A supplier of welding equipment needs a rail-guided welding carriage. Its customers are shipyards and tank builders, who weld long straight seams with their own MIG torches and wire feeders. By hand, speed and bead width drift over a metre of seam, so the machine must carry the torch along and move the wire from side to side.

One welder sets it up on steel plate without drilling or tacking. The plate lies flat or stands upright, and the carriage must not creep when power is off. He must be able to push it back to the start by hand. It works among spatter and grinding dust, out of reach of mains power. The torch stays electrically isolated from the machine, and a potential-free contact starts the feeder.

| Target | Value |
|---|---|
| Yearly volume | 300 |
| Seam welded from one set-up | at least 1,400 mm |
| Rail, overall length | at most 1,900 mm |
| Travel speed | 50 to 750 mm/min |
| Torch with its hose | 3 kg, centre of gravity up to 100 mm from the grip |
| Torch neck | 13 to 18 mm |
| Hose pull on its support | 30 N |
| Seam to middle of rail | adjustable over at least 170 to 235 mm |
| Torch height | adjustable by at least 40 mm |
| Torch angle across the seam | at least 40° each way |
| Side-to-side motion at the plate | at least 30 mm wide, 40 mm/s |
| Pull on the carrying handle | 200 N |
| Mass with rail and battery, without torch | at most 22 kg |
| Carriage in any setting, without cable loops | at most 600 mm across the rail, 340 along it, 420 above the plate |
| Supply | 24 V on board, 8 hours at 12 W on average |

# The design

**What the standing plate asks for**

For the drive, the hardest case is a rail that points straight up. I allow 10.5 kg for the carriage with its battery, and the torch adds 3 kg: 13.5 × 9.81 = 132 N. With 30 N of hose pull, the drive must give about 160 N. I rate it at 300 N, because dust and spatter on the rail will add drag.

The side-to-side drive must hold 3 kg at 100 mm, which is 2.9 N m. With the arm right out, the torch hangs 262 mm from the rail's middle, so the guides must resist tipping more than weight.

**Choices that set the layout**

| Choice | Taken | Also weighed | Why it loses |
|---|---|---|---|
| Grip on the rail | rack and pinion | rubber wheel | 160 N at a friction of 0.3 needs 540 N of pressure, and dust lowers the friction |
| Moving the wire | pendulum about an axis along the rail | motor-driven cross slide | its guides and screw would lie open beside the arc |
| Feet | three pairs, 672 mm apart | two pairs, 1,344 mm apart | sag grows eightfold, from about 0.45 to 3.5 mm |
| Travel motor | across the rail, with an upright shaft down to the pinion | along the rail, its worm above the pinion shaft | at 130 mm above the plate, the motor would meet the cross arm one way and stand about 95 mm out past the chassis the other way |
| Freeing the carriage | lift the whole drive | slide the pinion off the rack | it must move 10 mm, and the mitre gear leaves 0.9 |

The pendulum has a price. At the ends of a 30 mm weave, with its axis 128 mm up, the wire rises by 15² / (2 × 128) = 0.9 mm.

**A rail that holds itself to the plate**

The rail is a 6063 extrusion, 1,659 mm long, with a half-round rib on each side and a brass rack of module 1.5 in its top. Six switchable magnets of 50 kgf hold it. At a friction of 0.15 they resist 6 × 490 × 0.15 = 441 N of sliding, against 248 N for machine, torch and hose pull on a standing plate. With the carriage at one end of a level rail, the pair of magnets there takes most of the load, and hardly any margin is left. Paint and thin plate reduce the hold further, so it needs a test. On a standing plate taut chains must tie the rail to fixed points above, at both ends if it lies level and at the upper end if it points up. The chains' eyes on the rail and stronger magnets for the end pairs have to be worked out, within the 2.8 kg of mass still free.

Four grooved brass rollers run on the ribs. The torch tips the carriage with 29.4 N × 262 mm = 7.7 N m. About 3 kg of slide and weaver near 200 mm adds 5.9, and the battery on the other side takes off 3.2. Over 32 mm between the ribs' centres, that is about 160 N a roller. A level rail on a standing plate is worse: 132 N about 110 mm above the ribs and the hose's 30 N about 260 mm above them make 22 N m, or about 350 N a roller. Two of the four studs are eccentric by 0.5 mm and take up the play.

**Driving, holding and letting go**

The motor gives 0.04 N m at 3,600 rpm. It drives through a 14:1 planetary head, a 28:1 worm, a 1:1 mitre pair and a pinion with a pitch radius of 15 mm.

- Force: 0.04 × 14 × 28 × 0.32 / 0.015 = 334 N.
- Speed: 3,600 / 392 × 94.2 mm = 865 mm/min.

The worm's lead angle is 3.6°, so it holds the carriage without a brake. It also stops anyone pushing the carriage, so the drive must leave the rack. The drive slides on two pins in bushes of the roller chassis, and an eccentric with 2 mm of throw lifts it by 3.7 mm. The teeth overlap by 2.8 mm. Lifting 150 N takes 0.3 N m, or 5 N at a 60 mm lever, before friction and the detent. Engaged, the eccentric stands 10° past dead centre against a stop, so tooth forces can't open it.

If the welder misses the end, a polyurethane buffer on an S355 plate stops the chassis. At 2 A the motor pushes with 334 × 2 / 0.9 = 742 N, and on a standing rail the weight adds 132 N. The plate is bent over a lever of 28 mm at its screw hole, where 300 mm³ of section remains: 82 MPa. The controller sees the motor's pulses cease and cuts motors and arc.

**Reaching the seam**

The cross arm is a steel hexagon bar, 22 mm across flats. The torch hangs 130 mm to one side of it, which twists it with 3.8 N m. A hexagon resists that by its shape, where a round bar would need a key. A rack and knob move it by 109 mm, and a lever pinches its bracket shut.

The height slide has an M8 screw, which locks itself, and two 6 mm rods. Its stroke is 50 mm.

**Weaving with little slack at the wire**

The weaver's motor gives 0.019 × 51 × 20 × 0.30 = 5.8 N m, and I rate the axis at 4. A spring keeps the worm wheel on one flank while the torch is upright, so backlash doesn't reach the wire. A heavy torch that is tilted can overcome it, and the mesh's play of 0.05 mm then becomes 0.05 × 128 / 10 = 0.6 mm at the wire. Trial welds must show whether the bead bears that; if not, the mesh needs less play. The spring uses up to 0.75 N m, which leaves 3.25 for the torch's 2.9 and for the weight of the angle stage and clamp that swing with it.

A second worm stage, turned by hand at 18° a turn, tilts the torch. A thumb screw locks it. Phenolic bushes, a plate and sleeves isolate the jaws.

**Handle and hose**

The grip stands out from one upright. A pull of 200 N at its middle bends the upright's 24 × 4 mm neck with 10 N m: 156 MPa of 355. At the grip's tip it is about 306 MPa.

A boom carries hose and weaver cable over the machine. The eight-core weaver cable lies loose in the boom's vee and follows the arm. The travel motor's lead enters the box through a grommet. A relay on the main board gives the feeder its potential-free contact through a two-pin socket.

**How 300 a year are made**

That number doesn't carry casting dies. Constant sections become extrusions, and the rest comes from bar, plate and sheet.

| Pieces | Material | Process and what it asks |
|---|---|---|
| Rail, bridges, arm bracket, slide body | aluminium 6063-T6 | extruded, cut to length, drilled; one constant section |
| Chassis, housings, carrier, saddle, jaws | aluminium 6061-T6 | milled; bearing seats on one axis of a piece are reached from one side |
| Rollers, lead nut, worm plug | brass C360 | turned |
| Rack | brass C360 | hobbed bar |
| Shafts, studs, pinions, hand-turned worm | steel C45 | turned; pinions hobbed |
| Motor-driven worms | steel C45 | turned, hardened, ground, polished |
| Mast, boom, hook, handle upright, end stops | steel S355 | laser-cut, bent where needed |
| Control box, motor cover | steel DC01 | laser-cut, bent; box corners welded |
| Spatter shield | brass C260 | laser-cut; spatter doesn't stick to it |
| Hub bushes, insulator, sleeves | phenolic laminate | turned or routed |

Motors, battery, magnets, bearings, bronze worm wheels, mitre gears, knobs and plugs are bought.

**Building and servicing it**

1. Fit rack, bridges and magnets to the rail.
2. Run the roller chassis on, then screw on the end stops.
3. Lower the drive's pins into the chassis's bushes, and fit clutch shaft and keeper.
4. Add bracket, arm, shield, control box, battery, handle and mast.
5. Add the height slide, then the weaver, built on the bench, the torch angle stage and the torch clamp.

Each end stop comes off with one M8 screw. Grease for both motor-driven worms goes in through plugged holes.

**Does it meet the brief?**

| Target | Verdict |
|---|---|
| 300 a year | processes suit it; not costed |
| Seam 1,400 mm | met: 1,544 from buffer to buffer |
| Rail 1,900 mm | met: 1,695 over the stops' screw heads |
| 50 to 750 mm/min | top met: 865; steadiness at 50, where the motor turns at 208 rpm, to be tested |
| Torch 3 kg at 100 mm | not shown: torch and spring take 3.7 of 4 N m, without the angle stage's and clamp's own weight, and the 4 rests on an assumed efficiency. That weight has to be worked out and the drive tested; if it falls short, the weaver needs a stronger motor. The jaws' own spring gives only 70 N, so their knob must be wound home |
| Neck 13 to 18 mm | met: the fixed jaw's inner corners lie on a circle of 12 / cos 22.5° = 13.0 mm, the moving jaw's half is 2.5 mm shallower and so presses even the thinnest neck, and round an 18 mm neck the bolt still reaches over 10 mm into its knob |
| Hose pull 30 N | met: on a flat plate, a downward pull gives at most about 76 MPa in the mast and its angle bracket, at their bolt holes. On a standing plate, a pull along the rail gives 30 × 141 / 67 = 63 MPa at the mast's upper screws, and one across it 30 × 170 / 192 = 27 MPa of twist |
| Seam at 170 to 235 mm | met: 153 to 262 |
| Height 40 mm | met: 50 |
| Angle 40° each way | met: 45° |
| Weave 30 mm, 40 mm/s | met at the lowest setting, axis 103 mm up: 36 mm, 52 mm/s |
| Handle 200 N | met: 306 MPa of 355 with the pull at the grip's tip |
| Mass 22 kg | estimated at 19.2, and stronger magnets, chains, arrester eye, wipers and end switches must share the 2.8 left; to be weighed |
| 600 × 340 × 420 mm | met: about 542 with the arm out, 296 (332 with the torch clamp open), and 373 with the drive lifted |
| 24 V, 8 hours at 12 W | met: seven pairs of 3 Ah cells give 25.2 V × 6 Ah = 151 Wh of the 96 needed, where six pairs of 2 Ah cells would stop at 86. Full, they reach 29.4 V, and the electronics are chosen to bear it |
| No creep, upright plate | missed: stronger magnets, chains and arrester eye have to be worked out first. The worms lock by friction; to be tested under vibration, with the magnets |

These weak spots remain:

- The rack is open and has no wipers, so the welder must brush it. Wipers at both ends of the chassis are still to be designed.
- On a standing rail the carriage falls once the clutch is freed. He must hold it by the grip first, as the stops aren't made to catch a long fall. The chassis must get an eye for a self-locking load arrester, hung from above and hooked on for as long as the rail stands; the jerk on eye and rollers has to be worked out.
- There are no limit switches, so the cut-off at the ends depends on the controller. If it fails, the arc burns on in one place until the welder presses the stop key; switches that drop the relays without the controller must be added.

The model below still lacks chains, stronger magnets, arrester eye, wipers and end switches. The first three hold up release for standing plates.

design.py (build123d, millimetres) builds the pieces and their assembly, and ends with product, the parts list, where each made piece names the folder of its shop programs. Its other words: bodies: what moves as one, the first standing still; joins: how the copies of a body hold; joints: a tree, each at 0 in the pose drawn; stops: copies that meet at the end of a range; loops: pins that close a linkage; couples: gears, screws, belts and cables; followers: pushed along until they touch; springs: their two ends; cables: drawn only; order: each copy with the way it comes from, and how far; show: about six seconds of the product at work; stands: false if it is held, hung or bolted down; mounted: what a wall, door or bench holds; along: threaded on before the wire is fixed; carries: the load of its use; yearly: how many are made in a year; spec: the ratings, loads, sizes and flows of such a product; drives: what moves each axis; tools: tool points with their payload. Part 1 of 4:

FILE: design.py
"""Rail-guided welding carriage with pendulum weaver. x across the rail, y along it, z up from the plate."""

import functools
from collections import namedtuple
from math import acos, asin, atan2, cos, degrees, hypot, pi, radians, sin, sqrt, tan

from build123d import *


X, Y, Z = Vector(1, 0, 0), Vector(0, 1, 0), Vector(0, 0, 1)
PRESSURE_ANGLE, BACKLASH = 20, 0.05
EDGE = 0.4  # lead-in on shaft ends and bores
TIGHT, END_FLOAT = 0.01, 0.1  # K7 seats for the bearings' outer rings; a shaft's play between its two bearings
SHIM = 0.2  # picked so that a driven worm has no end float between its angular contact bearings

# ---------------------------------------------------------------- rail, rack and feet
MAGNET_W, MAGNET_L, MAGNET_H, MAGNET_X = 44, 58, 45, 43
BRIDGE_W, BRIDGE_L, BRIDGE_T, BRIDGE_H, BRIDGE_FOOT = 96, 54, 6, 19, 44
MAGNET_SCREW_Y, RAIL_SCREW_X = 21, 8
RAIL_W, RAIL_BODY, RAIL_H, RIB_R, RIB_H = 40, 27, 24, 4, 10
RACK_M, RACK_TEETH, RACK_W, RACK_H, RACK_SUNK = 1.5, 352, 10, 10, 4
RAIL_L = RACK_TEETH * pi * RACK_M
RACK_SCREWS = [way * (7 + 27 * k) * pi * RACK_M for way in (-1, 1) for k in range(7)]  # from the middle, each in a gap
RAIL_Y, FOOT_OFFSET, FOOT_PITCH = 149, 22, 672
FEET = [FOOT_OFFSET + k * FOOT_PITCH for k in (-1, 0, 1)]
RAIL_Z = MAGNET_H + BRIDGE_H
RACK_Z = RAIL_Z + RAIL_H - RACK_SUNK + RACK_H - RACK_M  # pitch line
# A stop on each end face of the rail, on two pins and one screw: it comes off for running the carriage on
STOP_T, STOP_CORNER, STOP_ROOT_R, STOP_HORN_W = 10, 1.5, 5, 17
STOP_SCREW_Z, STOP_SCREW_L, STOP_PINS, STOP_PIN_L = 12, 25, [(x, 5) for x in (-9, 9)], 16
# Its buffer meets the chassis between rack and cross arm, on the side away from the arm's bracket and the freed clutch lever
BUFFER_D, BUFFER_L, BUFFER_DISC, BUFFER_STUD = 16, 15, 2, 10
BUFFER_X, BUFFER_Z = (STOP_HORN_W - RAIL_BODY) / 2, 40

# ---------------------------------------------------------------- chassis and drive, from the seam above the pinion
DRIVE = Vector(0, -11, 143)
BODY_HALF, BODY_LEFT, BODY_RIGHT, FLANGE_H = 43, -30, 62, 19
TOWER_LEFT, TOWER_RIGHT, TOWER_H = -4, 46, 66
CHASSIS_HALF, CHASSIS_RIGHT, CHASSIS_H = 42.5, 50, 45
EAR_W, EAR_H, NUT_ROOM, EAR_SCREW = 22, 11.5, 20, (-13, -50.5)
WINDOW_LEFT, WINDOW_HALF, WINDOW_R = -20.5, 21, 6.5
ROLLER_X, ROLLER_Y, ROLLER_D, ROLLER_H = 30.5, 42, 33, 18
ROLLER_Z = RAIL_Z + RIB_H - DRIVE.Z
ROLLER_PLACES = [(x, y) for x in (-ROLLER_X, ROLLER_X) for y in (-ROLLER_Y, ROLLER_Y)]
GROOVE_R, GROOVE_MOUTH = RIB_R + 0.1, 5
GROOVE_CENTRE = ROLLER_X - RAIL_W / 2 + GROOVE_R
ROLLER_THROW = 0.5  # the two studs on the box's side are eccentric, and are turned from below to take up the rollers' play
GUIDES, GUIDE_BUSH_L = [(13, -33.5), (-13, 33.5)], 12  # the drive lifts on two pins, each in a bush at the top and at the bottom of the chassis
CHEEK_SCREWS_Y, CHEEK_SCREW_Z, CHEEK_SLOT, CHEEK_LEFT = (-28, 28), -25, 6.5, 50.3
CARRIER_H, CARRIER_TOP, LEG_RIGHT, CARRIER_PLAY = 50, 17, -8, 0.3
CARRIER_SCREWS = [(-2, -7), (-2, 7), (44, -14), (44, 14)]
CARRIER_DOWELS = [(-14, 0), (56, 0)]
CAM_Z, CAM_THROW, CAM_PIN, CAM_SLOT_DEPTH = -9, 2, 6, 7
CAM_REST, CAM_SWING = -10, 160  # engaged, the eccentric is past its lower dead centre: a force that would lift the pinion presses it against its stop
CAM_LOW = CAM_Z - CAM_THROW * cos(radians(CAM_REST))
CAM_DIP, CAM_LIFT = (CAM_Z - CAM_THROW * cos(radians(turn)) - CAM_LOW for turn in (0, CAM_REST + CAM_SWING))
CAM_START, LEVER_LEAN, LEVER_SEAT, LEVER_PIN = -87, 12, 10, 3.2
CAM_ENDS = (-CAM_REST, -CAM_REST - CAM_SWING)  # where the underside lies on the shaft, engaged and lifted
KEEPER_Y, KEEPER_Z, KEEPER_GROOVE, KEEPER_FLOOR = -25.5, CAM_Z - 5, 4.2, 2.97  # a dowel in a sector groove keeps the shaft in and ends its swing
CAM_JOURNAL, DETENT_Y, BALL_D, DIMPLE_D = 9.96, -35, 6, 5.2  # a ball drops into a countersunk dimple at each end; 5 N on the lever lift it out
DETENT_RISE = (DIMPLE_D + BALL_D) / 2 - BALL_D / sqrt(2)
DETENT_Z = CAM_Z - (CAM_JOURNAL + BALL_D) / 2 + DETENT_RISE
PINION_TEETH, PINION_PIN_X, MESH_PLAY = 20, 10, 0.2  # 0.25 of backlash outlasts the extruded rail's scatter
PINION_Z = RACK_Z + RACK_M * PINION_TEETH / 2 + MESH_PLAY - DRIVE.Z
MITRE_M, MITRE_TEETH, MITRE_FACE, MITRE_BACK, MITRE_HUB, MITRE_PIN = 1.5, 20, 6.5, 28, 24, 23
UPRIGHT_X, COVER_D, COVER_T, COVER_SPIGOT, COVER_SCREW_R = 22, 46, 3, 32, 19
WORM_M, WORM_D, WHEEL_TEETH = 1, 16, 28  # 28:1, lead angle 3.6 degrees, locks itself
WORM_Y, WORM_Z, WORM_SET_X = -(WORM_D + WORM_M * WHEEL_TEETH) / 2, 44, 7.6
WHEEL_PIN_Z, UPRIGHT_START, UPRIGHT_BEARINGS = 35, -24, (3, 55)
WORM_BEARINGS, PINION_BEARINGS = (0, 37), (-15, 53)
MOTOR_PLATE_W, MOTOR_PLATE_H, MOTOR_PLATE_T, MOTOR_PCD = 37, 38, 5, 28
MOTOR_PLATE_SCREWS = [(y, z) for y in (-15, 15) for z in (-15.5, 15.5)]
BRASS_PLATE, BRASS_T, BRASS_SCREW = 36, 1.5, 13.5
UPRIGHT_SCREWS_X, UPRIGHT_SCREWS_Z = (12, 34), (45, 62)  # the same on both ends: mast and handle change places
BRACKET_SCREWS = [(x, z) for x in (12, 38) for z in (12, 26)]
BOX_SCREWS, DRIVER_HOLE = [(y, z) for y in (23, 36) for z in (33, 57)], 8  # driven through holes in the far wall, which the battery's holder covers
FLOOR_SCREWS, BOX_DOWEL = [(-25, 7), (-25, 28)], (-25, 37)
HOOD_SCREWS = [(0.5, -32), (0.5, -16)]
SHIELD_SCREWS = [(y, z) for y in (-13.5, 13.5) for z in (-15, -42)]
SHIELD_GAP, SHIELD_T, SHIELD_Y, SHIELD_Z, SHIELD_STEP = 16, 1.5, (-72, 72), (-103, -7), (38, -42)  # the step lets the cross arm pass

# Turned pieces as (diameter, length) from one end to the other
STUD_STEPS, STUD_SHANK, STUD_THREAD = [(13, 3), (9.98, 21)], (7.97, 24), 14
STUD_KEY, STUD_HEAD_KEY, STUD_SOCKET, STUD_PILOT = 4, 5, 4, 5.5
ROLLER_SEAT, ROLLER_SHOULDER = (19 - TIGHT, 5), 16  # a 6800 bearing at each end
SPACER_STEPS, COLLAR_STEPS, SPACER_BORE = [(12.8, ROLLER_H - 2 * ROLLER_SEAT[1])], [(12.8, 1), (18, 2.5)], 10
GUIDE_STEPS = [(10.03, 14), (9.96, CHASSIS_H + 4)]
CAM_STEPS = [(7.97, LEVER_SEAT), (12, 34.5), (CAM_JOURNAL, 21.3)]
CAM_PIN_STEPS = [(CAM_PIN - 0.15, 7)]
WORM_STEPS = [(10, 5), (12.8, 9), (WORM_D + 2 * WORM_M, 16), (12.8, 7), (10, 5)]
WHEEL_STEPS = [(16, 8), (WORM_M * (WHEEL_TEETH + 3), 10), (13.5, 6)]
DRIVE_SHAFT_D = 10
UPRIGHT_STEPS = [(DRIVE_SHAFT_D, 33), (13.5, 22), (DRIVE_SHAFT_D, 30)]
PINION_STEPS = [(13.5, 4), (RACK_M * (PINION_TEETH + 2), RACK_W), (16, 10)]
PINION_SHAFT_STEPS = [(DRIVE_SHAFT_D, 65), (13.5, 3), (DRIVE_SHAFT_D, 6)]
COVER_STEPS = [(COVER_SPIGOT - 0.03, 9), (COVER_D - 0.2, COVER_T)]
COVER_BORE = [(22 - TIGHT, 7 + END_FLOAT), (18, 1.4)]
MOTOR_SOCKET = [(6, 13.5)]

# ---------------------------------------------------------------- mast, boom and handle
STRIP_W, STRIP_T, STRIP_R = 36, 4, 4
UPRIGHT_FOOT = Vector(sum(UPRIGHT_SCREWS_X) / 2, 0, 37)
MAST_LINE = [(-2, 0), (-2, 47), (-40, 65), (-40, 138)]
MAST_SHIFT, MAST_BOLT_Z = -4, 112
ANGLE_DOWN, ANGLE_UP, ANGLE_OUT, ANGLE_BOLT_Y = 20, 54, 50, 34
BOOM_W, BOOM_T, BOOM_TAIL, BOOM_REACH = 34, 3, 22, 107
CLAMP_SPAN, VEE_W, VEE_H, CLAMP_END, HOOK_SWING, HOOK_SLOT = 54, 28, 13, 14, -120, 7
HANDLE_SHOULDER, HANDLE_NECK, HANDLE_Z, HANDLE_W = 33, 45, 86, 24
GRIP_STEPS = [(24, 55), (22, 41)]
GRIP_SUNK = 62

# ---------------------------------------------------------------- control box and battery, from the middle of the box's floor
BOX_L, BOX_W, BOX_H, BOX_T, BOX_LIP = 166, 110, 66, 1.2, 16
BOX = DRIVE + (TOWER_LEFT - BOX_L / 2, 52, FLANGE_H)
PANEL_T, OVERLAY_T, PANEL_R, DIAL_BUSH = 1.5, 0.2, 4, 7
PANEL_SCREWS = [(x, y) for x in (-74.5, 74.5) for y in (-47, 47)]
KEYS, KEY_W, KEY_L = [(-29, -25), (-29, -2), (-29, 21), (39, 20)], 14, 13
DIALS = [(-7.5, y) for y in (-23.5, -2.5, 18.5)]
READOUTS, READOUT_W, READOUT_L = [(x, y) for x in (22, 53) for y in (-27, -4)], 22.5, 14
DIGIT, DIGIT_W, DIGIT_L = (59, 19), 10, 13
BOARD_T, BOARD_CORNER, POST_H, BOARD_X = 1.6, 2, 8, 12
DISPLAY_BOARD, DISPLAY_POSTS = (107, 88), [(x, y) for x in (-49, 49) for y in (-40, 40)]
MAIN_BOARD, MAIN_POSTS = (100, 76), [(x, y) for x in (-45, 45) for y in (-33, 33)]
DISPLAY_Z = BOX_H + PANEL_T - POST_H - BOARD_T
# Keyed headers on the boards: middle, and room along x, y and z with the plug in
POWER_HEADER, ARC_HEADER = ((-44, 18), (8.5, 7.9, 14)), ((-30, 32), (7.9, 8.5, 14))
WEAVER_HEADER, MOTOR_HEADER = ((-44, -10), (5.8, 22.4, 10)), ((-24, -32), (17.4, 5.8, 10))
MAIN_RIBBON, DISPLAY_RIBBON, VH_PITCH = ((43, 0), (9, 25.4, 14)), ((4, 24), (9, 25.4, 14)), 3.96
SOCKET_X, SOCKET_Z, SOCKET_D, SOCKET_SCREW_R, SMALL_SOCKET_X = -63, 28, 20, 14.5, -20
GROMMET, GROMMET_HOLE = (-25, 25), 16  # the travel motor's lead, which passes with its plug on
NAME_PLATE, NAME_PLATE_AT, NAME_PLATE_T = (74, 48), (39, 31), 0.8
NAME_SCREWS = [(x, z) for x in (-33, 33) for z in (-20, 20)]
HOOD_L, HOOD_D, HOOD_H, HOOD_TAB = 119, 39.7, 48.2, 8.5
TONGUE_X, TONGUE_L = (-114, -100), 3.5  # the motor cover's free end rests in a slot of the box
BATTERY_D, BATTERY_W, BATTERY_H, BATTERY_GAP, SHOE_D, SHOE_W = 46, 76, 159, 4.5, 11, 85
HOLDER = BOX + (-BOX_L / 2, 7, 0)
HOLDER_T, HOLDER_DROP, HOLDER_SIDE, HOLDER_LEDGE = 1.5, 86, 16, 30
HOLDER_SCREWS = [(y, z) for y in (-22, 22) for z in (26, 54)]
BATTERY_SCREW = (-10, -30)
BATTERY_SWITCH, BATTERY_SOCKET, BATTERY_SOCKET_SCREWS = (1, -20), (-3, 12), [(0, -19), (0, 19)]

# ---------------------------------------------------------------- cross arm, from its axis over the rail
ARM = Vector(0, 47, 131)
ARM_AF, ARM_TAIL, ARM_NOSE, ARM_SPIGOT, ARM_PLAY = 22, -66, 111, 20, 0.1
ARM_SLANT = 30  # the rack lies on the lower rear flat of the hexagon
# The arm slides in PTFE-sealed hard anodising, with lithium grease NLGI 2 with MoS2: under 3 kg the knob needs 0.8 N m at most
ARM_U = Vector(0, cos(radians(ARM_SLANT)), sin(radians(ARM_SLANT)))  # along the knob's shaft
ARM_N = X.cross(-ARM_U)  # out of the rack's flat
BRACKET_X, BRACKET_T, BRACKET_TOP, BOSS_R = (6, 58), 6, 44, 17
BRACKET_BACK = DRIVE.Y + BODY_HALF - ARM.Y
LUG_U, LUG_N, CHANNEL = (-14, 20), 35, 9
LUG_T = LUG_U[1] - LUG_U[0]
ARM_RACK_W, ARM_RACK_H, ARM_RACK_TEETH = 8, 6, (-26, 28)  # module 1, counted from the pinion
ARM_RACK_N = ARM_AF / 2 + ARM_RACK_H - 1
ARM_PINION_X, ARM_PINION_TEETH, ARM_PINION_SHIFT = 20, 12, 0.4
ARM_PINION_N = ARM_RACK_N + ARM_PINION_TEETH / 2 + ARM_PINION_SHIFT
ARM_RACK_SCREWS = [105 - 37 * k for k in range(5)]
ARM_STOP_X, ARM_SCREW_X, LOCK_X, LOCK_N, LOCK_TURN = -57.5, 106, 50, 24, 135
ARM_PINION_START, ARM_KNOB_U = -13, 72
ARM_PINION_STEPS = [(7.96, 8.8), (ARM_PINION_TEETH + 2 + 2 * ARM_PINION_SHIFT, 8.4), (9.96, 67.8), (5.97, 12)]
ARM_BUSH_AF, ARM_BUSH_BORE = 21, 10
ARM_BUSH_STEPS = [(18, LUG_U[1] - CHANNEL / 2 - 3), (15.8, 3), (ARM_BUSH_AF, 5)]
SLEEVE_D, SLEEVE_WALL, SLEEVE_BORE, SLEEVE_L = 14, 2, 10.3, 46.8
CLAMP_T, CLAMP_HALF, CLAMP_BACK, CLAMP_STEP, CLAMP_SCREW_Y, CLAMP_R = 21, 18, 21, (10, 11), 15.5, 13
ARM_SPIGOT_STEPS = [(ARM_SPIGOT - 0.02, CLAMP_T - 1)]
CLAMP_SCREWS = [(-11.5, -11.5), (-10.5, 10.5), (4, -14)]
KNOB_D, KNOB_H, KNOB_HUB, KNOB_NECK, KNOB_PIN, CLAMP_KNOB_H = 34, 24, 16, 12, 6, 21

# ---------------------------------------------------------------- height slide, from the middle of its screw
SLIDE_BACK, SLIDE_FRONT, SLIDE_HALF, SLIDE_L, SLIDE_WEB, SLIDE_WALL, CAP_T = -13, 8, 27, 86, 5, 8, 8
SLIDE = Vector(ARM_NOSE + CLAMP_T - SLIDE_BACK, 39, 128)
SLIDE_SCREWS = [(x, y) for x in (-9, 4) for y in (-23, 23)]
CAP_DOWELS = [(-2.5, y) for y in (-23, 23)]
RODS_Y, ROD_SUNK, ROD_L = (-12.5, 12.5), 5.1, 96
SADDLE_L, SADDLE_FACE, SADDLE_W, SADDLE_H, SLIDE_PLAY = 36, 14, 62, 44, 0.5
SADDLE_SCREWS = [(y, z) for y in (-27, 27) for z in (-14, 14)]  # beside the weaver, which comes off as a unit
LEAD_PITCH, LEAD_STEPS, LEAD_NUT_STEPS = 1.25, [(5.97, 7), (8, SLIDE_L - 0.2), (5.97, 21.6)], [(12.03, 20)]
LEAD_START, SLIDE_KNOB_Z = -SLIDE_L / 2 - 7, SLIDE_L / 2 + CAP_T + 1.6

# ---------------------------------------------------------------- weaver, from its output shaft under the motor
WEAVER_PLATE_T, WEAVER_LEFT, WEAVER_RIGHT, WEAVER_HALF, WEAVER_H = 5, -38, 26, 23, 40
WEAVER = SLIDE + (SADDLE_FACE + WEAVER_PLATE_T - WEAVER_LEFT, 0, 0)
WEAVE_WORM_D, WEAVE_TEETH = 12, 20  # 20:1, lead angle 4.8 degrees, locks itself
WEAVE_WORM_X = -(WEAVE_WORM_D + WORM_M * WEAVE_TEETH) / 2
WEAVER_SCREWS = [(y, z) for y in (-14, 14) for z in (-16, 16)]
TOP_LEFT, TOP_T, TERMINAL_LEFT, TERMINAL_BACK, TERMINAL_H, LID_T = -33.5, 8, 3, 17, 22, 4
TOP_SCREWS = [(WEAVE_WORM_X + x, y) for x in (-10, 10) for y in (-18.5, 18.5)]
TOP_DOWELS = [(WEAVE_WORM_X, -18.5), (14, 18.5)]  # they keep the worm's two bearings in line
LID_SCREWS = [(x, y) for x in (6.5, 22.5) for y in (-19.5, 13.5)]
GLAND_AT, LEAD_HOLE, SENSOR_AT = (14.5, 3), (14.5, -11), (15.5, 7)
TERMINALS, TERMINALS_AT = (6.2, 20.8, 8.5), (9.5, -3)
WEAVE_WORM_START, WEAVE_SET_Z, WEAVE_SHAFT_START, WEAVE_PIN = -18, 16, -47.5, 7
WEAVE_BEARINGS = (-16, 15)
WEAVE_WORM_STEPS = [(6, 6), (9, 7), (WEAVE_WORM_D + 2 * WORM_M, 10), (9.2, 8), (12.8, 7), (10, 5)]
RING_RELIEF_D, RING_RELIEF = 20, 0.5  # room under the outer ring of the worm's upper bearing, so that the shim can press it down
WORM_ROOM = WEAVER_H / 2 - RING_RELIEF - WEAVE_WORM_START
WHEEL_HUB = 20
WEAVE_WHEEL_STEPS = [(WORM_M * (WEAVE_TEETH + 3), 8), (WHEEL_HUB, 5.6), (15.5, 0.4)]
WEAVE_SHAFT_D, WEAVE_COLLAR, COLLAR_FLAT = 12, 23, -6.5
WEAVE_SHAFT_STEPS = [(WEAVE_SHAFT_D, 51.5), (WEAVE_COLLAR, 10.5), (15.5, 0.5), (WEAVE_SHAFT_D, 6)]
# A spring in a pocket of the shaft's collar keeps the wheel on one flank of the worm, with 0.55 to 0.75 N m
BIAS_SEAT = Vector(-3.5, 10.5, 7.5)
BIAS_POCKETS = [(9, BIAS_SEAT), (8, BIAS_SEAT - Z * 1.5)]  # the second keeps the pocket's lower lip off the coils as the shaft swings
BIAS_SPRING = dict(wire=1.4, outer=8, active_coils=13, free_length=35, fitted_length=26.5)

# ---------------------------------------------------------------- torch angle adjuster, hubs and torch clamp
ADJUSTER = WEAVER + (0, -64.5, 0)
ADJUSTER_X, ADJUSTER_Y, ADJUSTER_Z, ADJUSTER_COVER_T = (-32, 19), (-10.5, 16.5), (-20, 26), 3
ADJUSTER_SCREWS = [(x, z) for x in (-27.5, 14.5) for z in (-15.5, 21)]
ADJUSTER_BOSS, ADJUSTER_COVER_STEPS = (22, 7), [(23.96, 2.5), (18, 3.9)]
PLUG_STEPS, PLUG_BORE, PLUG_SET_Z, PLUG_PIN_R = [(14.97, 5), (16, 5)], 6, 18, 5.3  # M16 x 1: wound down on the worm with a pin spanner, then locked
ANGLE_LOCK_STUD, ANGLE_LOCK_TURN = 12, 180  # a thumb screw from below locks the wheel's hub
ADJUSTER_WORM_START = -17
ADJUSTER_WORM_STEPS = [(5.97, 7), (9, 4), (WEAVE_WORM_D + 2 * WORM_M, 12), (9, 9.97), (5.97, 22.53)]
ADJUSTER_SHAFT_START, ADJUSTER_SHAFT_STEPS = -37.5, [(11.97, 53.5)]
HUB_T, HUB_R, HUB_LEFT, HUB_BOTTOM, HUB_LUG, HUB_BORE, SLIT = 19, 15.5, -26, -21, 12, 17, 1.5
HUB_SIDE_Z, HUB_FACE_SCREWS = (5.5, -15.5), [(-12, -9.5), (-11, 11)]
HUB_POCKET_X, HUB_POCKET_Z, HUB_POCKET_DEPTH = (-24, -14.5), (-6, 6), 4
HUB_BUSH_STEPS = [(HUB_BORE, HUB_T)]
TORCH = ADJUSTER + (0, -57.5, 0)
SWING_T, INSULATOR_T, JAW_H, JAW_FRONT, JAW_BACK = 6, 3, 20, -21, 19
JAW_LEFT = HUB_LEFT + INSULATOR_T
HUB_SCREW_Y = ADJUSTER.Y + ADJUSTER_SHAFT_START + HUB_T / 2 - TORCH.Y
JAW_SCREWS_Y, JAW_HINGE, JAW_TONGUE, JAW_EAR_R = (-7, 10), (5.5, 14.5), 8, 5
THROAT_AF, THROAT_TURNS = 12, (0, 45)  # a star of two squares; the jaws grip torch necks of 13 to 18
JAW_BITE = 2.5  # the moving jaw's half of the star is that much shallower, so its back bears the knob's pull and the thinnest neck keeps the jaws apart
HEEL_AT, HEEL_R = (-4, 3.5), 9.5  # the star's point next to the hinge is cut away, so a thick neck stays in the fixed vee
BOLT_PIVOT, BOLT_ANGLE, BOLT_SEAT, BOLT_TAIL, BOLT_SLOT = (-6, -16.5), -12, 15.5, 3.5, 6.2
JAW_WIDE, FORK_END, NOTCH_END = 12, JAW_HINGE[1] - 5.5, BOLT_PIVOT[1] + 6
CUP_START, CUP_R, CUP_TURN, CUP_LIFT = 4.8, 4.5, 45, 3.2  # the washer's seat curls up at the jaw's tip, and the washer lifts to pass it
BOLT_WAY = Vector(cos(radians(BOLT_ANGLE)), sin(radians(BOLT_ANGLE)), 0)
BOLT_STEPS, BOLT_THREAD = [(6, 69.5)], 36
SLEEVE_WASHER_STEPS, SLEEVE_WASHER_BORE = [(12, 3), (7.9, SWING_T - 0.3)], 5.2
JAW_SPRING = dict(wire=1.5, outer=10.5, active_coils=6, free_length=22, fitted_length=16)
BALL_SPRING = dict(wire=1.1, outer=5.9, active_coils=11, free_length=21.5, fitted_length=18)


# ================================================================ holes
PITCH = {3: 0.5, 4: 0.7, 5: 0.8, 6: 1, 8: 1.25, 10: 1.5, 12: 1.5, 16: 1, 18: 1.5}
CLEARANCE = {3: 3.4, 4: 4.5, 5: 5.5, 6: 6.6, 8: 9, 10: 11}
HEAD_ROOM = {3: 6, 4: 8, 5: 9.5}
CLINCH_HOLE, POST_HOLE, TAPPING_HOLE = {4: 5.4, 6: 8.7}, 4.2, 2.3
DRILL_POINT, JIG_POINT = 140, 118  # carbide drills on the machines, twist drills on the drill press
Cut = namedtuple("Cut", "kind d depth")
Boring = namedtuple("Boring", "at along cuts through point")


def hole(at, along, *cuts, through=False, point=DRILL_POINT):
    return Boring(Vector(at), along, [Cut(*cut) for cut in cuts], through, point)


def tapped(m, at, along, length, through=False):
    """A thread for a screw that goes in by length, or through a wall that thick."""
    more = 0 if through else 1.6 * PITCH[m]
    return hole(at, along, ("drill", m - PITCH[m], length + 2 * more), ("tap", m, length + more), through=through)


def clear(m, at, along, wall, sunk=0, countersunk=False):
    head = [("flat", HEAD_ROOM[m], sunk)] if sunk else [("sink", 2.24 * m, 1.12 * m)] if countersunk else []
    return hole(at, along, ("drill", CLEARANCE[m], wall), *head, through=True)


def pinch_hole(m, at, along, free, whole):
    """Clear as far as the slit, tapped beyond it."""
    return hole(at, along, ("drill", m - PITCH[m], whole), ("flat", CLEARANCE[m], free), ("tap", m, whole), through=True)


def reamed(d, at, along, depth, through=False):
    return hole(at, along, ("drill", d - 0.2, depth + (0 if through else 0.6)), ("ream", d, depth), through=through)


def hole_tools(boring):
    """The room that each tool leaves in a hole."""
    plane = Plane(boring.at, z_dir=boring.along)
    widest = max(boring.cuts, key=lambda cut: cut.d * (cut.kind != "groove"))
    for kind, d, depth in boring.cuts:
        if kind == "sink":
            yield Solid.make_cone(d / 2, 0.5, d / 2 - 0.5, plane)
        elif kind == "groove":
            yield Solid.make_cylinder(d / 2, clip_width(d) + 0.1, plane.offset(depth - clip_width(d) - 0.1))
        else:
            yield Solid.make_cylinder(d / 2, depth, plane)
        if kind == "drill" and not boring.through:
            yield Solid.make_cone(d / 2, 0, d / 2 / tan(radians(boring.point / 2)), plane.offset(depth))
    if widest.kind in ("ream", "bore") and widest.d >= 6:
        yield Solid.make_cone(widest.d / 2 + EDGE, widest.d / 2, EDGE, plane)


def drill(borings):
    for boring in borings:
        first, *rest = hole_tools(boring)
        add(first.fuse(*rest) if rest else first, mode=Mode.SUBTRACT)


def clip_width(d):
    return 1.2 if d > 23.5 else 1


def length(steps, count=None):
    return sum(step[1] for step in steps[:count])


def square(half):
    return [(a, b) for a in (-half, half) for b in (-half, half)]


def around(r, count, first=0):
    return [(r * cos(radians(first + 360 * k / count)), r * sin(radians(first + 360 * k / count))) for k in range(count)]


RAIL_HOLES = [
    *[clear(4, (0, y, 0), Z, RAIL_H - RACK_SUNK, countersunk=True) for y in RACK_SCREWS],
    *[tapped(5, (x, foot, 0), Z, 8) for foot in FEET for x in (-RAIL_SCREW_X, RAIL_SCREW_X)],
    *[tapped(8, (0, way * RAIL_L / 2, STOP_SCREW_Z), -way * Y, STOP_SCREW_L - STOP_T)._replace(point=JIG_POINT) for way in (-1, 1)],
    *[hole((x, way * RAIL_L / 2, z), -way * Y, ("drill", CLEARANCE[3], STOP_PIN_L - STOP_T + 1), point=JIG_POINT) for way in (-1, 1) for x, z in STOP_PINS]]
STOP_HOLES = [
    clear(8, (0, STOP_T / 2, STOP_SCREW_Z), -Y, STOP_T),
    tapped(5, (BUFFER_X, STOP_T / 2, BUFFER_Z), -Y, STOP_T, through=True),
    *[hole((x, STOP_T / 2, z), -Y, ("drill", 3, STOP_T), through=True) for x, z in STOP_PINS]]
RACK_HOLES = [tapped(4, (0, y, RACK_M - RACK_H), Z, RACK_H, through=True) for y in RACK_SCREWS]
BRIDGE_HOLES = [
    *[clear(5, (x, 0, 0), Z, BRIDGE_H, sunk=7) for x in (-RAIL_SCREW_X, RAIL_SCREW_X)],
    *[clear(4, (x, y, 0), Z, BRIDGE_T) for x in (-MAGNET_X, MAGNET_X) for y in (-MAGNET_SCREW_Y, MAGNET_SCREW_Y)]]
CHASSIS_HOLES = [
    *[reamed(8, (x, y, -CHASSIS_H - EAR_H), Z, EAR_H, through=True) for x, y in ROLLER_PLACES],
    *[reamed(12, (x, y, 0), -Z, CHASSIS_H, through=True) for x, y in GUIDES],
    reamed(10, (0, -CHASSIS_HALF, CAM_Z), Y, CHASSIS_HALF - WINDOW_HALF, through=True),
    hole((0, DETENT_Y, -CHASSIS_H), Z, ("drill", BALL_D + 0.1, 33), ("flat", 6.8, 13), ("tap", 8, 10.5)),
    hole((BODY_LEFT, KEEPER_Y, KEEPER_Z), X, ("drill", 4.2, 39), ("tap", 5, 10.5)),
    tapped(5, (-ROLLER_X - EAR_W / 2, *EAR_SCREW), X, 6),
    *[tapped(6, (CHASSIS_RIGHT, y, CHEEK_SCREW_Z), -X, 10) for y in CHEEK_SCREWS_Y]]
HOUSING_HOLES = [
    hole((UPRIGHT_X, 0, TOWER_H - COVER_T), -Z, ("flat", 19, 63), ("bore", 22 - TIGHT, 60), ("bore", COVER_SPIGOT, 53), through=True),
    hole((TOWER_RIGHT, WORM_Y, WORM_Z), -X, ("bore", 19 - TIGHT, TOWER_RIGHT - TOWER_LEFT), ("groove", 20, TOWER_RIGHT - WORM_BEARINGS[1] - 5), through=True),
    hole((TOWER_LEFT, WORM_Y, WORM_Z), X, ("sink", 19 + 2 * EDGE, EDGE)),
    *[tapped(3, (UPRIGHT_X + x, y, TOWER_H - COVER_T), -Z, 5) for x, y in around(COVER_SCREW_R, 4)],
    *[tapped(3, (x, y, TOWER_H), -Z, 4.8) for x, y in HOOD_SCREWS],
    hole((WORM_SET_X, WORM_Y, TOWER_H), -Z, ("drill", 3.3, 14), ("tap", 4, 8)),  # for grease, and for a key to the worm's set screw
    *[tapped(4, (x, y, FLANGE_H), -Z, 6.8) for x, y in FLOOR_SCREWS],
    *[tapped(5, (x, way * BODY_HALF, z), -way * Y, 7) for way in (-1, 1) for x in UPRIGHT_SCREWS_X for z in UPRIGHT_SCREWS_Z],
    *[tapped(5, (x, BODY_HALF, z), -Y, 10) for x, z in BRACKET_SCREWS],
    *[tapped(3, (TOWER_RIGHT, WORM_Y + y, WORM_Z + z), -X, 4.5) for y, z in square(BRASS_SCREW)],
    *[tapped(3, (TOWER_LEFT, WORM_Y + y, WORM_Z + z), X, 5) for y, z in MOTOR_PLATE_SCREWS],
    *[tapped(4, (TOWER_LEFT, y, z), X, 6.8) for y, z in BOX_SCREWS],
    reamed(4, (*BOX_DOWEL, FLANGE_H), -Z, 7),
    *[reamed(10, (x, y, 0), Z, length(GUIDE_STEPS, 1)) for x, y in GUIDES],
    *[reamed(4, (x, y, 0), Z, 8) for x, y in CARRIER_DOWELS],
    *[tapped(5, (x, y, 0), Z, 8.5) for x, y in CARRIER_SCREWS]]
CARRIER_HOLES = [
    hole((BODY_RIGHT, 0, PINION_Z), -X, ("flat", 19, 82.2), ("bore", 22 - TIGHT, BODY_RIGHT - PINION_BEARINGS[0]), ("groove", 23, 3), through=True),
    *[tapped(4, (BODY_RIGHT, y, z), -X, 6) for y, z in SHIELD_SCREWS],
    *[clear(5, (x, y, -CARRIER_TOP), Z, CARRIER_TOP, sunk=5.5) for x, y in CARRIER_SCREWS],
    *[reamed(4, (x, y, 0), -Z, 8.5) for x, y in CARRIER_DOWELS]]
COVER_HOLES = [clear(3, (x, y, 9 + COVER_T), -Z, COVER_T, countersunk=True) for x, y in around(COVER_SCREW_R, 4)]
MOTOR_PLATE_HOLES = [
    hole((0, 0, -MOTOR_PLATE_T), Z, ("flat", 14.5, 9), ("bore", 22, 2.5), through=True),
    *[clear(3, (x, y, 0), -Z, MOTOR_PLATE_T, countersunk=True) for x, y in around(MOTOR_PCD / 2, 4)],
    *[clear(3, (x, y, 0), -Z, MOTOR_PLATE_T) for x, y in MOTOR_PLATE_SCREWS]]
GRIP_HOLES = [hole((0, 0, 0), Z, ("drill", CLEARANCE[10], length(GRIP_STEPS)), ("flat", 17, GRIP_SUNK), through=True)]
BOOM_HOLES = [hole((0, BOOM_REACH + y, BOOM_T), -Z, ("drill", CLINCH_HOLE[6], BOOM_T), through=True) for y in (0, CLAMP_SPAN)]  # the wing screws' nuts sit under the boom
ARM_HOLES = [
    *[clear(3, (x, 0, ARM_AF / 2), -Z, ARM_AF, sunk=5.3) for x in ARM_RACK_SCREWS],
    tapped(4, (ARM_STOP_X, 0, ARM_AF / 2), -Z, 8)]
ARM_FLAT = Z.rotate(Axis.X, -60)  # the upper rear flat
ARM_END_HOLES = [tapped(4, X * ARM_SCREW_X + ARM_FLAT * ARM_AF / 2, -ARM_FLAT, 4)._replace(point=JIG_POINT)]
ARM_RACK_HOLES = [tapped(3, (x, 0, 1 - ARM_RACK_H), Z, ARM_RACK_H, through=True) for x in ARM_RACK_SCREWS]
BRACKET_HOLES = [
    *[clear(5, (x, BRACKET_BACK, z + DRIVE.Z - ARM.Z), Y, BRACKET_T) for x, z in BRACKET_SCREWS],
    hole(X * ARM_PINION_X + ARM_N * ARM_PINION_N + ARM_U * LUG_U[1], -ARM_U, ("drill", 7.8, LUG_T), ("ream", 8, LUG_T), ("flat", 16.5, LUG_U[1] + 2), ("tap", 18, LUG_U[1] - 1), through=True),
    pinch_hole(6, X * LOCK_X + ARM_N * LOCK_N + ARM_U * LUG_U[1], -ARM_U, LUG_U[1], LUG_T)]
ARM_CLAMP_HOLES = [
    hole((CLAMP_T, 0, 0), -X, ("bore", ARM_SPIGOT, CLAMP_T), through=True),
    *[tapped(4, (CLAMP_T, y, z), -X, 7) for y, z in CLAMP_SCREWS],
    pinch_hole(5, (CLAMP_T / 2, CLAMP_SCREW_Y, CLAMP_STEP[1]), -Z, CLAMP_STEP[1], CLAMP_STEP[1] + CLAMP_HALF)]
SLIDE_HOLES = [
    *[tapped(3, (x, y, way * SLIDE_L / 2), -way * Z, 7.2) for way in (-1, 1) for x, y in SLIDE_SCREWS],
    *[reamed(3, (x, y, way * SLIDE_L / 2), -way * Z, 4) for way in (-1, 1) for x, y in CAP_DOWELS],
    *[clear(4, (SLIDE_BACK + SLIDE_WEB, y + ARM.Y - SLIDE.Y, z + ARM.Z - SLIDE.Z), -X, SLIDE_WEB, countersunk=True) for y, z in CLAMP_SCREWS]]
CAP_HOLES = [
    hole((0, 0, 0), Z, ("drill", 8.8, CAP_T), ("ream", 9, CAP_T), ("flat", 12.5, 1.5), through=True),
    *[reamed(6, (0, y, 0), Z, ROD_SUNK) for y in RODS_Y],
    *[reamed(3, (x, y, 0), Z, 4.5) for x, y in CAP_DOWELS],
    *[clear(3, (x, y, CAP_T), -Z, CAP_T, sunk=3.2) for x, y in SLIDE_SCREWS]]
SADDLE_HOLES = [
    hole((0, 0, -SADDLE_L / 2), Z, ("drill", 8.6, SADDLE_L), ("bore", 12, LEAD_NUT_STEPS[0][1]), through=True),
    *[reamed(8, (0, y, -SADDLE_L / 2), Z, SADDLE_L, through=True) for y in RODS_Y],
    *[tapped(4, (SADDLE_FACE, y, z), -X, SADDLE_FACE - SLIDE_FRONT - SLIDE_PLAY, through=True) for y, z in SADDLE_SCREWS]]
WEAVER_PLATE_HOLES = [
    *[clear(4, (0, y, z), X, WEAVER_PLATE_T, countersunk=True) for y, z in WEAVER_SCREWS],
    *[clear(4, (0, y, z), X, WEAVER_PLATE_T) for y, z in SADDLE_SCREWS]]
WEAVER_HOLES = [
    hole((0, -WEAVER_HALF, 0), Y, ("flat", 21, 2 * WEAVER_HALF), ("bore", 24 - TIGHT, WEAVER_HALF + WEAVE_BEARINGS[1] + 6), ("groove", 25.2, WEAVER_HALF + WEAVE_BEARINGS[0]), through=True),
    hole((WEAVE_WORM_X, 0, WEAVER_H / 2), -Z, ("flat", RING_RELIEF_D, RING_RELIEF)),
    hole((WEAVE_WORM_X, 0, WEAVER_H / 2 - RING_RELIEF), -Z, ("flat", 12, WORM_ROOM + 0.4), ("bore", 17 - TIGHT, WORM_ROOM)),
    hole((WEAVE_WORM_X, WEAVER_HALF, WEAVE_SET_Z), -Y, ("drill", 3.3, 16), ("tap", 4, 8)),  # for grease, and for a key to the worm's set screw
    hole((WEAVER_LEFT, BIAS_SEAT.Y, BIAS_SEAT.Z), X, ("drill", 8.5, 36), ("tap", 10, 10.5)),
    *[reamed(3, (x, y, WEAVER_H / 2), -Z, 5) for x, y in TOP_DOWELS],
    hole((*SENSOR_AT, WEAVER_H / 2), -Z, ("drill", 5.1, 23)),
    *[tapped(3, (x, y, WEAVER_H / 2), -Z, 6) for x, y in TOP_SCREWS],
    *[tapped(4, (WEAVER_LEFT, y, z), X, 7) for y, z in WEAVER_SCREWS]]
WEAVER_TOP_HOLES = [
    hole((WEAVE_WORM_X, 0, 0), Z, ("bore", 15, TOP_T), ("bore", 19 - TIGHT, 5 + SHIM), through=True),
    *[reamed(3, (x, y, 0), Z, 5.5) for x, y in TOP_DOWELS],
    *[clear(3, (WEAVE_WORM_X + x, y, 0), Z, TOP_T, countersunk=True) for x, y in around(MOTOR_PCD / 2, 4, 45)],
    *[clear(3, (x, y, 0), Z, TOP_T) for x, y in TOP_SCREWS],
    hole((*SENSOR_AT, 0), Z, ("drill", 5.1, TOP_T), through=True),
    *[tapped(3, (x, y, TOP_T + TERMINAL_H), -Z, 6) for x, y in LID_SCREWS]]
LID_HOLES = [tapped(12, (*GLAND_AT, LID_T), -Z, LID_T, through=True), *[clear(3, (x, y, LID_T), -Z, LID_T) for x, y in LID_SCREWS]]
ADJUSTER_HOLES = [
    hole((0, ADJUSTER_Y[0], 0), Y, ("bore", 14, ADJUSTER_Y[1] - ADJUSTER_Y[0]), ("bore", 24, 20.5), through=True),
    hole((WEAVE_WORM_X, 0, ADJUSTER_Z[1]), -Z, ("bore", 9, ADJUSTER_Z[1] - ADJUSTER_Z[0]), ("bore", 15, 37.5), ("tap", 16, 6.5), through=True),
    tapped(5, (0, WEAVE_PIN, ADJUSTER_Z[0]), Z, 8.5, through=True),
    tapped(3, (ADJUSTER_X[0], 0, PLUG_SET_Z), X, 9.5, through=True),
    *[tapped(3, (x, ADJUSTER_Y[0], z), Y, 5) for x, z in ADJUSTER_SCREWS],
    *[tapped(4, (x, ADJUSTER_Y[1], z), -Y, 12, through=True) for x, z in HUB_FACE_SCREWS]]
ADJUSTER_COVER_HOLES = [
    hole((0, length(ADJUSTER_COVER_STEPS), 0), -Y, ("bore", 14, length(ADJUSTER_COVER_STEPS) + ADJUSTER_BOSS[1]), through=True),
    *[clear(3, (x, -ADJUSTER_COVER_T, z), Y, ADJUSTER_COVER_T, countersunk=True) for x, z in ADJUSTER_SCREWS]]
HUB_HOLES = [
    hole((0, 0, 0), Y, ("bore", HUB_BORE, HUB_T), through=True),
    *[clear(4, (x, 0, z), Y, HUB_T) for x, z in HUB_FACE_SCREWS],
    tapped(5, (HUB_LEFT, HUB_T / 2, HUB_SIDE_Z[0]), X, 8),
    pinch_hole(5, (HUB_LUG, HUB_T / 2, HUB_SIDE_Z[1]), -X, HUB_LUG, HUB_LUG - HUB_LEFT)]
SWING_PLATE_HOLES = [clear(5, (0, HUB_SCREW_Y, z), X, SWING_T) for z in HUB_SIDE_Z]
INSULATOR_HOLES = [clear(5, (0, y, 0), X, INSULATOR_T) for y in JAW_SCREWS_Y]
FIXED_JAW_HOLES = [
    hole((*BOLT_PIVOT, JAW_H / 2), -Z, ("drill", 3, JAW_H), through=True),
    hole((*JAW_HINGE, JAW_TONGUE / 2), -Z, ("drill", 3.1, JAW_TONGUE), through=True),
    *[tapped(5, (JAW_LEFT, y, 0), X, 8) for y in JAW_SCREWS_Y]]
MOVING_JAW_HOLES = [hole((*JAW_HINGE, JAW_H / 2), -Z, ("drill", 3, JAW_H), through=True)]


def cross_hole(d, z, across, way=Y):
    return hole(Z * z - way * across / 2, way, ("drill", d, across), through=True)


def set_screw_hole(z, across):
    return tapped(3, (0, across / 2, z), -Y, across / 2 - 2, through=True)


CLUTCH_HOLES = [
    cross_hole(2.5, LEVER_SEAT - LEVER_PIN, 8, Y.rotate(Axis.Z, -CAM_REST - LEVER_LEAN)),
    *[hole(Z * (DETENT_Y - CAM_START) + out * CAM_STEPS[-1][0] / 2, -out, ("drill", 2.5, 1.5), ("sink", DIMPLE_D, DIMPLE_D / 2), point=JIG_POINT) for out in (X.rotate(Axis.Z, end) for end in CAM_ENDS)]]
WORM_HOLES = [set_screw_hole(WORM_SET_X, 12.8)]
WHEEL_HOLES = [cross_hole(3, 4, 16)]
UPRIGHT_HOLES = [cross_hole(3, z - UPRIGHT_START, 10) for z in (PINION_Z + MITRE_PIN, WHEEL_PIN_Z)]
PINION_HOLES = [cross_hole(3, PINION_PIN_X + 9, 16)]
PINION_SHAFT_HOLES = [cross_hole(3, x - PINION_BEARINGS[0], 10) for x in (PINION_PIN_X, UPRIGHT_X + MITRE_PIN)]
ARM_PINION_HOLES = [cross_hole(2.5, ARM_KNOB_U + KNOB_PIN - ARM_PINION_START, 6)]
SLEEVE_HOLES = [hole((0, 0, 0), Z, ("drill", SLEEVE_BORE, SLEEVE_L), through=True)]
LEAD_HOLES = [cross_hole(2.5, SLIDE_KNOB_Z + KNOB_PIN - LEAD_START, 6)]
WEAVE_WORM_HOLES = [set_screw_hole(WEAVE_SET_Z - WEAVE_WORM_START, 12.8)]
WEAVE_WHEEL_HOLES = [cross_hole(3, 4 + WEAVE_PIN, WHEEL_HUB)]
WEAVE_SHAFT_HOLES = [cross_hole(3, -WEAVE_PIN - WEAVE_SHAFT_START, 12), hole((WEAVE_COLLAR / 2, 0, SENSOR_AT[1] - WEAVE_SHAFT_START), -X, ("drill", 3.1, 2.2), point=JIG_POINT)]
ADJUSTER_WORM_HOLES = [cross_hole(2.5, ADJUSTER_Z[1] + 0.5 + KNOB_PIN - ADJUSTER_WORM_START, 6)]
PLUG_HOLES = [hole((x, y, length(PLUG_STEPS)), -Z, ("drill", 2, 2.5), point=JIG_POINT) for x, y in around(PLUG_PIN_R, 2)]
ADJUSTER_SHAFT_HOLES = [cross_hole(3, WEAVE_PIN - ADJUSTER_SHAFT_START, 12)]
BOLT_HOLES = [hole((0, -3, BOLT_TAIL), Y, ("drill", 3.1, 6), through=True)]


# ================================================================ features that many pieces share
def block(x, y, z, mode=Mode.ADD):
    with Locations((sum(x) / 2, sum(y) / 2, sum(z) / 2)):
        Box(abs(x[1] - x[0]), abs(y[1] - y[0]), abs(z[1] - z[0]), mode=mode)


def rod(d, z0, z1, mode=Mode.ADD, plane=Plane.XY):
    add(Solid.make_cylinder(d / 2, z1 - z0, plane.offset(z0)), mode=mode)


def pad(u, v, r=0, mode=Mode.ADD):
    """A rectangle between the limits u and v, in the sketch at hand."""
    with Locations((sum(u) / 2, sum(v) / 2)):
        RectangleRounded(u[1] - u[0], v[1] - v[0], r, mode=mode) if r else Rectangle(u[1] - u[0], v[1] - v[0], mode=mode)


def outline(points):
    return Face(Wire.make_polygon([Vector(*p) for p in points]))


def step_line(steps, inside=False):
    """(radius, z) along a row of diameters, with a lead-in on every outer corner but a low shoulder's."""
    points, z, way = [], 0, -1 if inside else 1
    for k, (d, long) in enumerate(steps):
        r, edge = d / 2, min(EDGE, long / 3)
        first, last = k == 0, k == len(steps) - 1
        rises = lambda other: way * (d - steps[other][0]) > 3.2
        points += [(r - way * edge, z), (r, z + edge)] if first or rises(k - 1) else [(r, z)]
        z += long
        points += [(r, z - edge), (r - way * edge, z)] if (last and not inside) or (not last and rises(k + 1)) else [(r, z)]
    return points


def turned(steps, bore=(), top=False):
    """A stepped round along z. bore: its steps from z = 0, or from the top."""
    line = step_line(steps)
    revolve(Plane.XZ * outline([(0, 0), *line, (0, length(steps))]), Axis.Z)
    if bore:
        room = [(0, 0), *step_line(bore, inside=True), (0, length(bore))]
        if length(bore) >= length(steps):
            r = bore[-1][0] / 2
            room[-2:-1] = [(r, length(bore) - EDGE), (r + EDGE, length(bore))]
        revolve(Plane.XZ * outline([(r, length(steps) - z if top else z) for r, z in room]), Axis.Z, mode=Mode.SUBTRACT)


def hexagon(af, z0, z1, mode=Mode.ADD, off=0):
    extrude(outline([(x, y + off, z0) for x, y in around(af / sqrt(3), 6)]), z1 - z0, dir=Z, mode=mode)


def flank(m, teeth, shift=0):
    """(radius, half angle) up one side of an involute tooth."""
    alpha, r = radians(PRESSURE_ANGLE), m * teeth / 2
    base, root, tip = r * cos(alpha), r + m * (shift - 1.25), r + m * (shift + 1)
    half = (m * (pi / 2 + 2 * shift * tan(alpha)) - BACKLASH) / (2 * r) + tan(alpha) - alpha
    start = max(base, root)
    radii = [start + (tip - start) * (k / 5) ** 1.5 for k in range(6)]
    return root, [(s, half - tan(acos(base / s)) + acos(base / s)) for s in radii]

def gear_face(m, teeth, shift=0):
    """An involute wheel with a tooth on +x."""
    root, side = flank(m, teeth, shift)
    polar, edges = lambda r, a: Vector(r * cos(a), r * sin(a)), []
    for k in range(teeth):
        a, pitch, foot = 2 * pi * k / teeth, 2 * pi / teeth, side[0][1]
        up, down = [polar(r, a - h) for r, h in side], [polar(r, a + h) for r, h in side[::-1]]
        edges += [Edge.make_spline(up), Edge.make_line(up[-1], down[0]), Edge.make_spline(down), Edge.make_line(polar(root, a + foot), polar(root, a + pitch - foot))]
        if side[0][0] > root:
            edges += [Edge.make_line(polar(root, a - foot), up[0]), Edge.make_line(down[-1], polar(root, a + foot))]
    return Face(Wire(edges))


def toothed(m, teeth, z0, z1, shift=0):
    """Teeth between z0 and z1, in place of the blank's rim; a tooth lies on +x."""
    wheel = Solid.extrude(Pos(0, 0, z0) * gear_face(m, teeth, shift), (0, 0, z1 - z0))
    core = m * (teeth + 2 * shift - 2.5) - 0.2
    add(Solid.make_cylinder(m * teeth, z1 - z0, Plane.XY.offset(z0)) - Solid.make_cylinder(core / 2, z1 - z0, Plane.XY.offset(z0)), mode=Mode.SUBTRACT)
    add(wheel - Solid.make_cylinder(core / 2, z1 - z0, Plane.XY.offset(z0)))


def gap_half_width(m, height):
    """Half the gap between two teeth of a rack or worm, at a height above the pitch line."""
    return (pi * m / 2 + BACKLASH) / 2 + height * tan(radians(PRESSURE_ANGLE))


def worm_thread(d, z0, z1):
    """A single right-hand start, with a gap on +x at half length."""
    lead, top, root = pi * WORM_M, 1.2 * WORM_M, -1.25 * WORM_M
    gap = Plane.XZ * outline([(d / 2 + h, way * gap_half_width(WORM_M, h)) for h, way in ((root, -1), (top, -1), (top, 1), (root, 1))])
    turn, turns = Solid.sweep(gap, Wire([Edge.make_helix(lead, lead, d / 2)]), is_frenet=True), int((z1 - z0) / 2 / lead) + 2
    for k in range(-turns, turns):
        add(Pos(0, 0, (z0 + z1) / 2 + k * lead) * turn, mode=Mode.SUBTRACT)


def rack_line(m, first, last, height):
    """Side view of a rack from gap number first to gap number last, with its pitch line on 0."""
    root, tip, points = gap_half_width(m, -1.25 * m), gap_half_width(m, m), [(first * pi * m, -1.25 * m)]
    for k in range(first, last):
        a, b = k * pi * m, (k + 1) * pi * m
        points += [(a + root, -1.25 * m), (a + tip, m), (b - tip, m), (b - root, -1.25 * m)]
    return [*points, (last * pi * m, -1.25 * m), (last * pi * m, m - height), (first * pi * m, m - height)]


def bent(line, t, r):
    """The section of a strip t thick, bent along its middle line with the inner radius r."""
    points = [Vector(*p) for p in line]
    normals = [Z.cross((b - a).normalized()) for a, b in zip(points, points[1:])]
    mitres = [(m + n) / (1 + m.dot(n)) for m, n in zip([normals[0], *normals], [*normals, normals[-1]])]
    face = outline([*(p + m * t / 2 for p, m in zip(points, mitres)), *(p - m * t / 2 for p, m in zip(points[::-1], mitres[::-1]))])
    for k in range(1, len(points) - 1):
        inward = 1 if normals[k - 1].cross(normals[k]).Z > 0 else -1
        for way, radius in ((inward, r), (-inward, r + t)):
            face = face.fillet_2d(radius, [face.vertices().sort_by_distance(points[k] + mitres[k] * way * t / 2)[0]])
    return face


def strip(line, t, r, axis, span):
    """A bent strip, its line in (y, z) if it is wide along x, in (x, z) along y, in (x, y) along z."""
    plane, way = {"x": (Plane.YZ, X), "y": (Plane.XZ, Y), "z": (Plane.XY, Z)}[axis]
    extrude(Pos(way * span[0]) * (plane * bent(line, t, r)), span[1] - span[0], dir=way)


def clipped(w, v0, v1, corner):
    """A strip's plan, w wide from v0 to v1, with its four corners cut."""
    h = w / 2
    return [(-h + corner, v0), (h - corner, v0), (h, v0 + corner), (h, v1 - corner), (h - corner, v1), (-h + corner, v1), (-h, v1 - corner), (-h, v0 + corner)]


def punch(plane, places, d, depth):
    for u, v in places:
        rod(d, 0, depth, Mode.SUBTRACT, Plane(plane.from_local_coords((u, v)), z_dir=plane.z_dir))


def facing_y(y):
    """The plane at y on which (u, v) are (x, z); it looks toward -y."""
    return Plane.XZ.offset(-y)


# ================================================================ rail
def rail_section():
    with BuildSketch() as section:
        pad((-RAIL_BODY / 2, RAIL_BODY / 2), (0, RAIL_H), 1)
        with Locations((0, RIB_H)):
            SlotOverall(RAIL_W, 2 * RIB_R)
        with Locations((0, RAIL_H)):
            Rectangle(RACK_W + 0.2, 2 * RACK_SUNK, mode=Mode.SUBTRACT)
    return section.sketch.face()


def make_rail():
    with BuildPart() as rail:
        extrude(Plane.XZ * rail_section(), RAIL_L / 2, both=True)
        drill(RAIL_HOLES)
    return rail.part


def make_rack():
    with BuildPart() as rack:
        extrude(Plane.YZ * outline(rack_line(RACK_M, -RACK_TEETH // 2, RACK_TEETH // 2, RACK_H)), RACK_W / 2, both=True)
        drill(RACK_HOLES)
    return rack.part


def bridge_section():
    half = [(BRIDGE_W / 2, 0), (BRIDGE_W / 2, BRIDGE_T), (BRIDGE_FOOT / 2, BRIDGE_T), (RAIL_BODY / 2 - 1, BRIDGE_H)]
    face = outline([*half, *[(-x, z) for x, z in half[::-1]]])
    return face.fillet_2d(0.6, face.vertices())


def make_bridge():
    with BuildPart() as bridge:
        extrude(Plane.XZ * bridge_section(), BRIDGE_L / 2, both=True)
        drill(BRIDGE_HOLES)
    return bridge.part


def make_end_stop():
    with BuildPart() as stop:
        with BuildSketch(Plane.XZ) as face:
            pad((-RAIL_BODY / 2, RAIL_BODY / 2), (0, RAIL_H))
            pad((-RAIL_BODY / 2, STOP_HORN_W - RAIL_BODY / 2), (0, BUFFER_Z))
            fillet(face.vertices().filter_by(lambda v: v.Y < 1 or v.X > RAIL_BODY / 2 - 1), STOP_CORNER)
            fillet(face.vertices().sort_by_distance((STOP_HORN_W - RAIL_BODY / 2, RAIL_H))[0], STOP_ROOT_R)
            with Locations((BUFFER_X, BUFFER_Z)):
                Circle(STOP_HORN_W / 2)
        extrude(amount=STOP_T / 2, both=True)
        drill(STOP_HOLES)
    return stop.part


# ================================================================ chassis and rollers
def make_chassis():
    with BuildPart() as chassis:
        with BuildSketch():
            pad((BODY_LEFT, CHASSIS_RIGHT), (-CHASSIS_HALF, CHASSIS_HALF))
            with Locations(*ROLLER_PLACES):
                Circle(NUT_ROOM / 2, mode=Mode.SUBTRACT)
        extrude(amount=-CHASSIS_H)
        with BuildSketch(Plane.XY.offset(-CHASSIS_H)), Locations((-ROLLER_X, 0), (ROLLER_X, 0)):
            SlotCenterToCenter(2 * ROLLER_Y, EAR_W, rotation=90)
        extrude(amount=-EAR_H)
        with BuildSketch() as window:
            pad((WINDOW_LEFT, CHASSIS_RIGHT), (-WINDOW_HALF, WINDOW_HALF))
            pad((CHASSIS_RIGHT, BODY_RIGHT), (-BODY_HALF, BODY_HALF))
            fillet(window.vertices().filter_by(lambda v: abs(v.Y) < WINDOW_HALF + 1), WINDOW_R)
        extrude(amount=-CHASSIS_H - EAR_H, mode=Mode.SUBTRACT)
        drill(CHASSIS_HOLES)
    return chassis.part


def make_roller():
    middle, centre = ROLLER_H / 2, GROOVE_CENTRE
    with BuildPart() as roller:
        turned([(ROLLER_D, ROLLER_H)], [ROLLER_SEAT, (ROLLER_SHOULDER, length(SPACER_STEPS)), ROLLER_SEAT])
        with BuildSketch(Plane.XZ):
            with Locations((centre, middle)):
                Circle(GROOVE_R)
            Polygon((centre, middle - GROOVE_R), (ROLLER_D / 2, middle - GROOVE_MOUTH), (ROLLER_D / 2, middle + GROOVE_MOUTH), (centre, middle + GROOVE_R), align=None)
        revolve(axis=Axis.Z, mode=Mode.SUBTRACT)
    return roller.part


def roller_stud(throw):
    """The bearings' seat on the axis, the shank that far off it; a socket for a key in each end."""
    tip = length(STUD_STEPS) + STUD_SHANK[1]
    with BuildPart() as stud:
        turned(STUD_STEPS)
        with Locations((0, throw, length(STUD_STEPS) - 1)):
            add(plain_round([(STUD_SHANK[0], STUD_SHANK[1] + 1)]))
        hexagon(STUD_HEAD_KEY, 0, STUD_SOCKET, Mode.SUBTRACT)
        hexagon(STUD_KEY, tip - STUD_SOCKET, tip, Mode.SUBTRACT, throw)
        drill([hole((0, 0, 0), Z, ("drill", STUD_HEAD_KEY, STUD_PILOT)), hole((0, throw, tip), -Z, ("drill", STUD_KEY, STUD_PILOT))])
    return stud.part


def plain_round(steps, bore=(), holes=()):
    with BuildPart() as piece:
        turned(steps, bore)
        drill(holes)
    return piece.part


def make_roller_stud():
    return roller_stud(0)


def make_eccentric_stud():
    return roller_stud(ROLLER_THROW)


def make_roller_spacer():
    return plain_round(SPACER_STEPS, [(SPACER_BORE, length(SPACER_STEPS))])


def make_roller_collar():
    return plain_round(COLLAR_STEPS, [(SPACER_BORE, length(COLLAR_STEPS))])


def make_guide_pin():
    return plain_round(GUIDE_STEPS)


def keeper_floor():
    """The sector groove's floor, clockwise: a flat, an arc, a flat. The flats are the stops."""
    first, last = (X.rotate(Axis.Z, end) for end in CAM_ENDS)
    return first * KEEPER_FLOOR + Z.cross(first) * 7, first * KEEPER_FLOOR, last * KEEPER_FLOOR, last * KEEPER_FLOOR - Z.cross(last) * 7
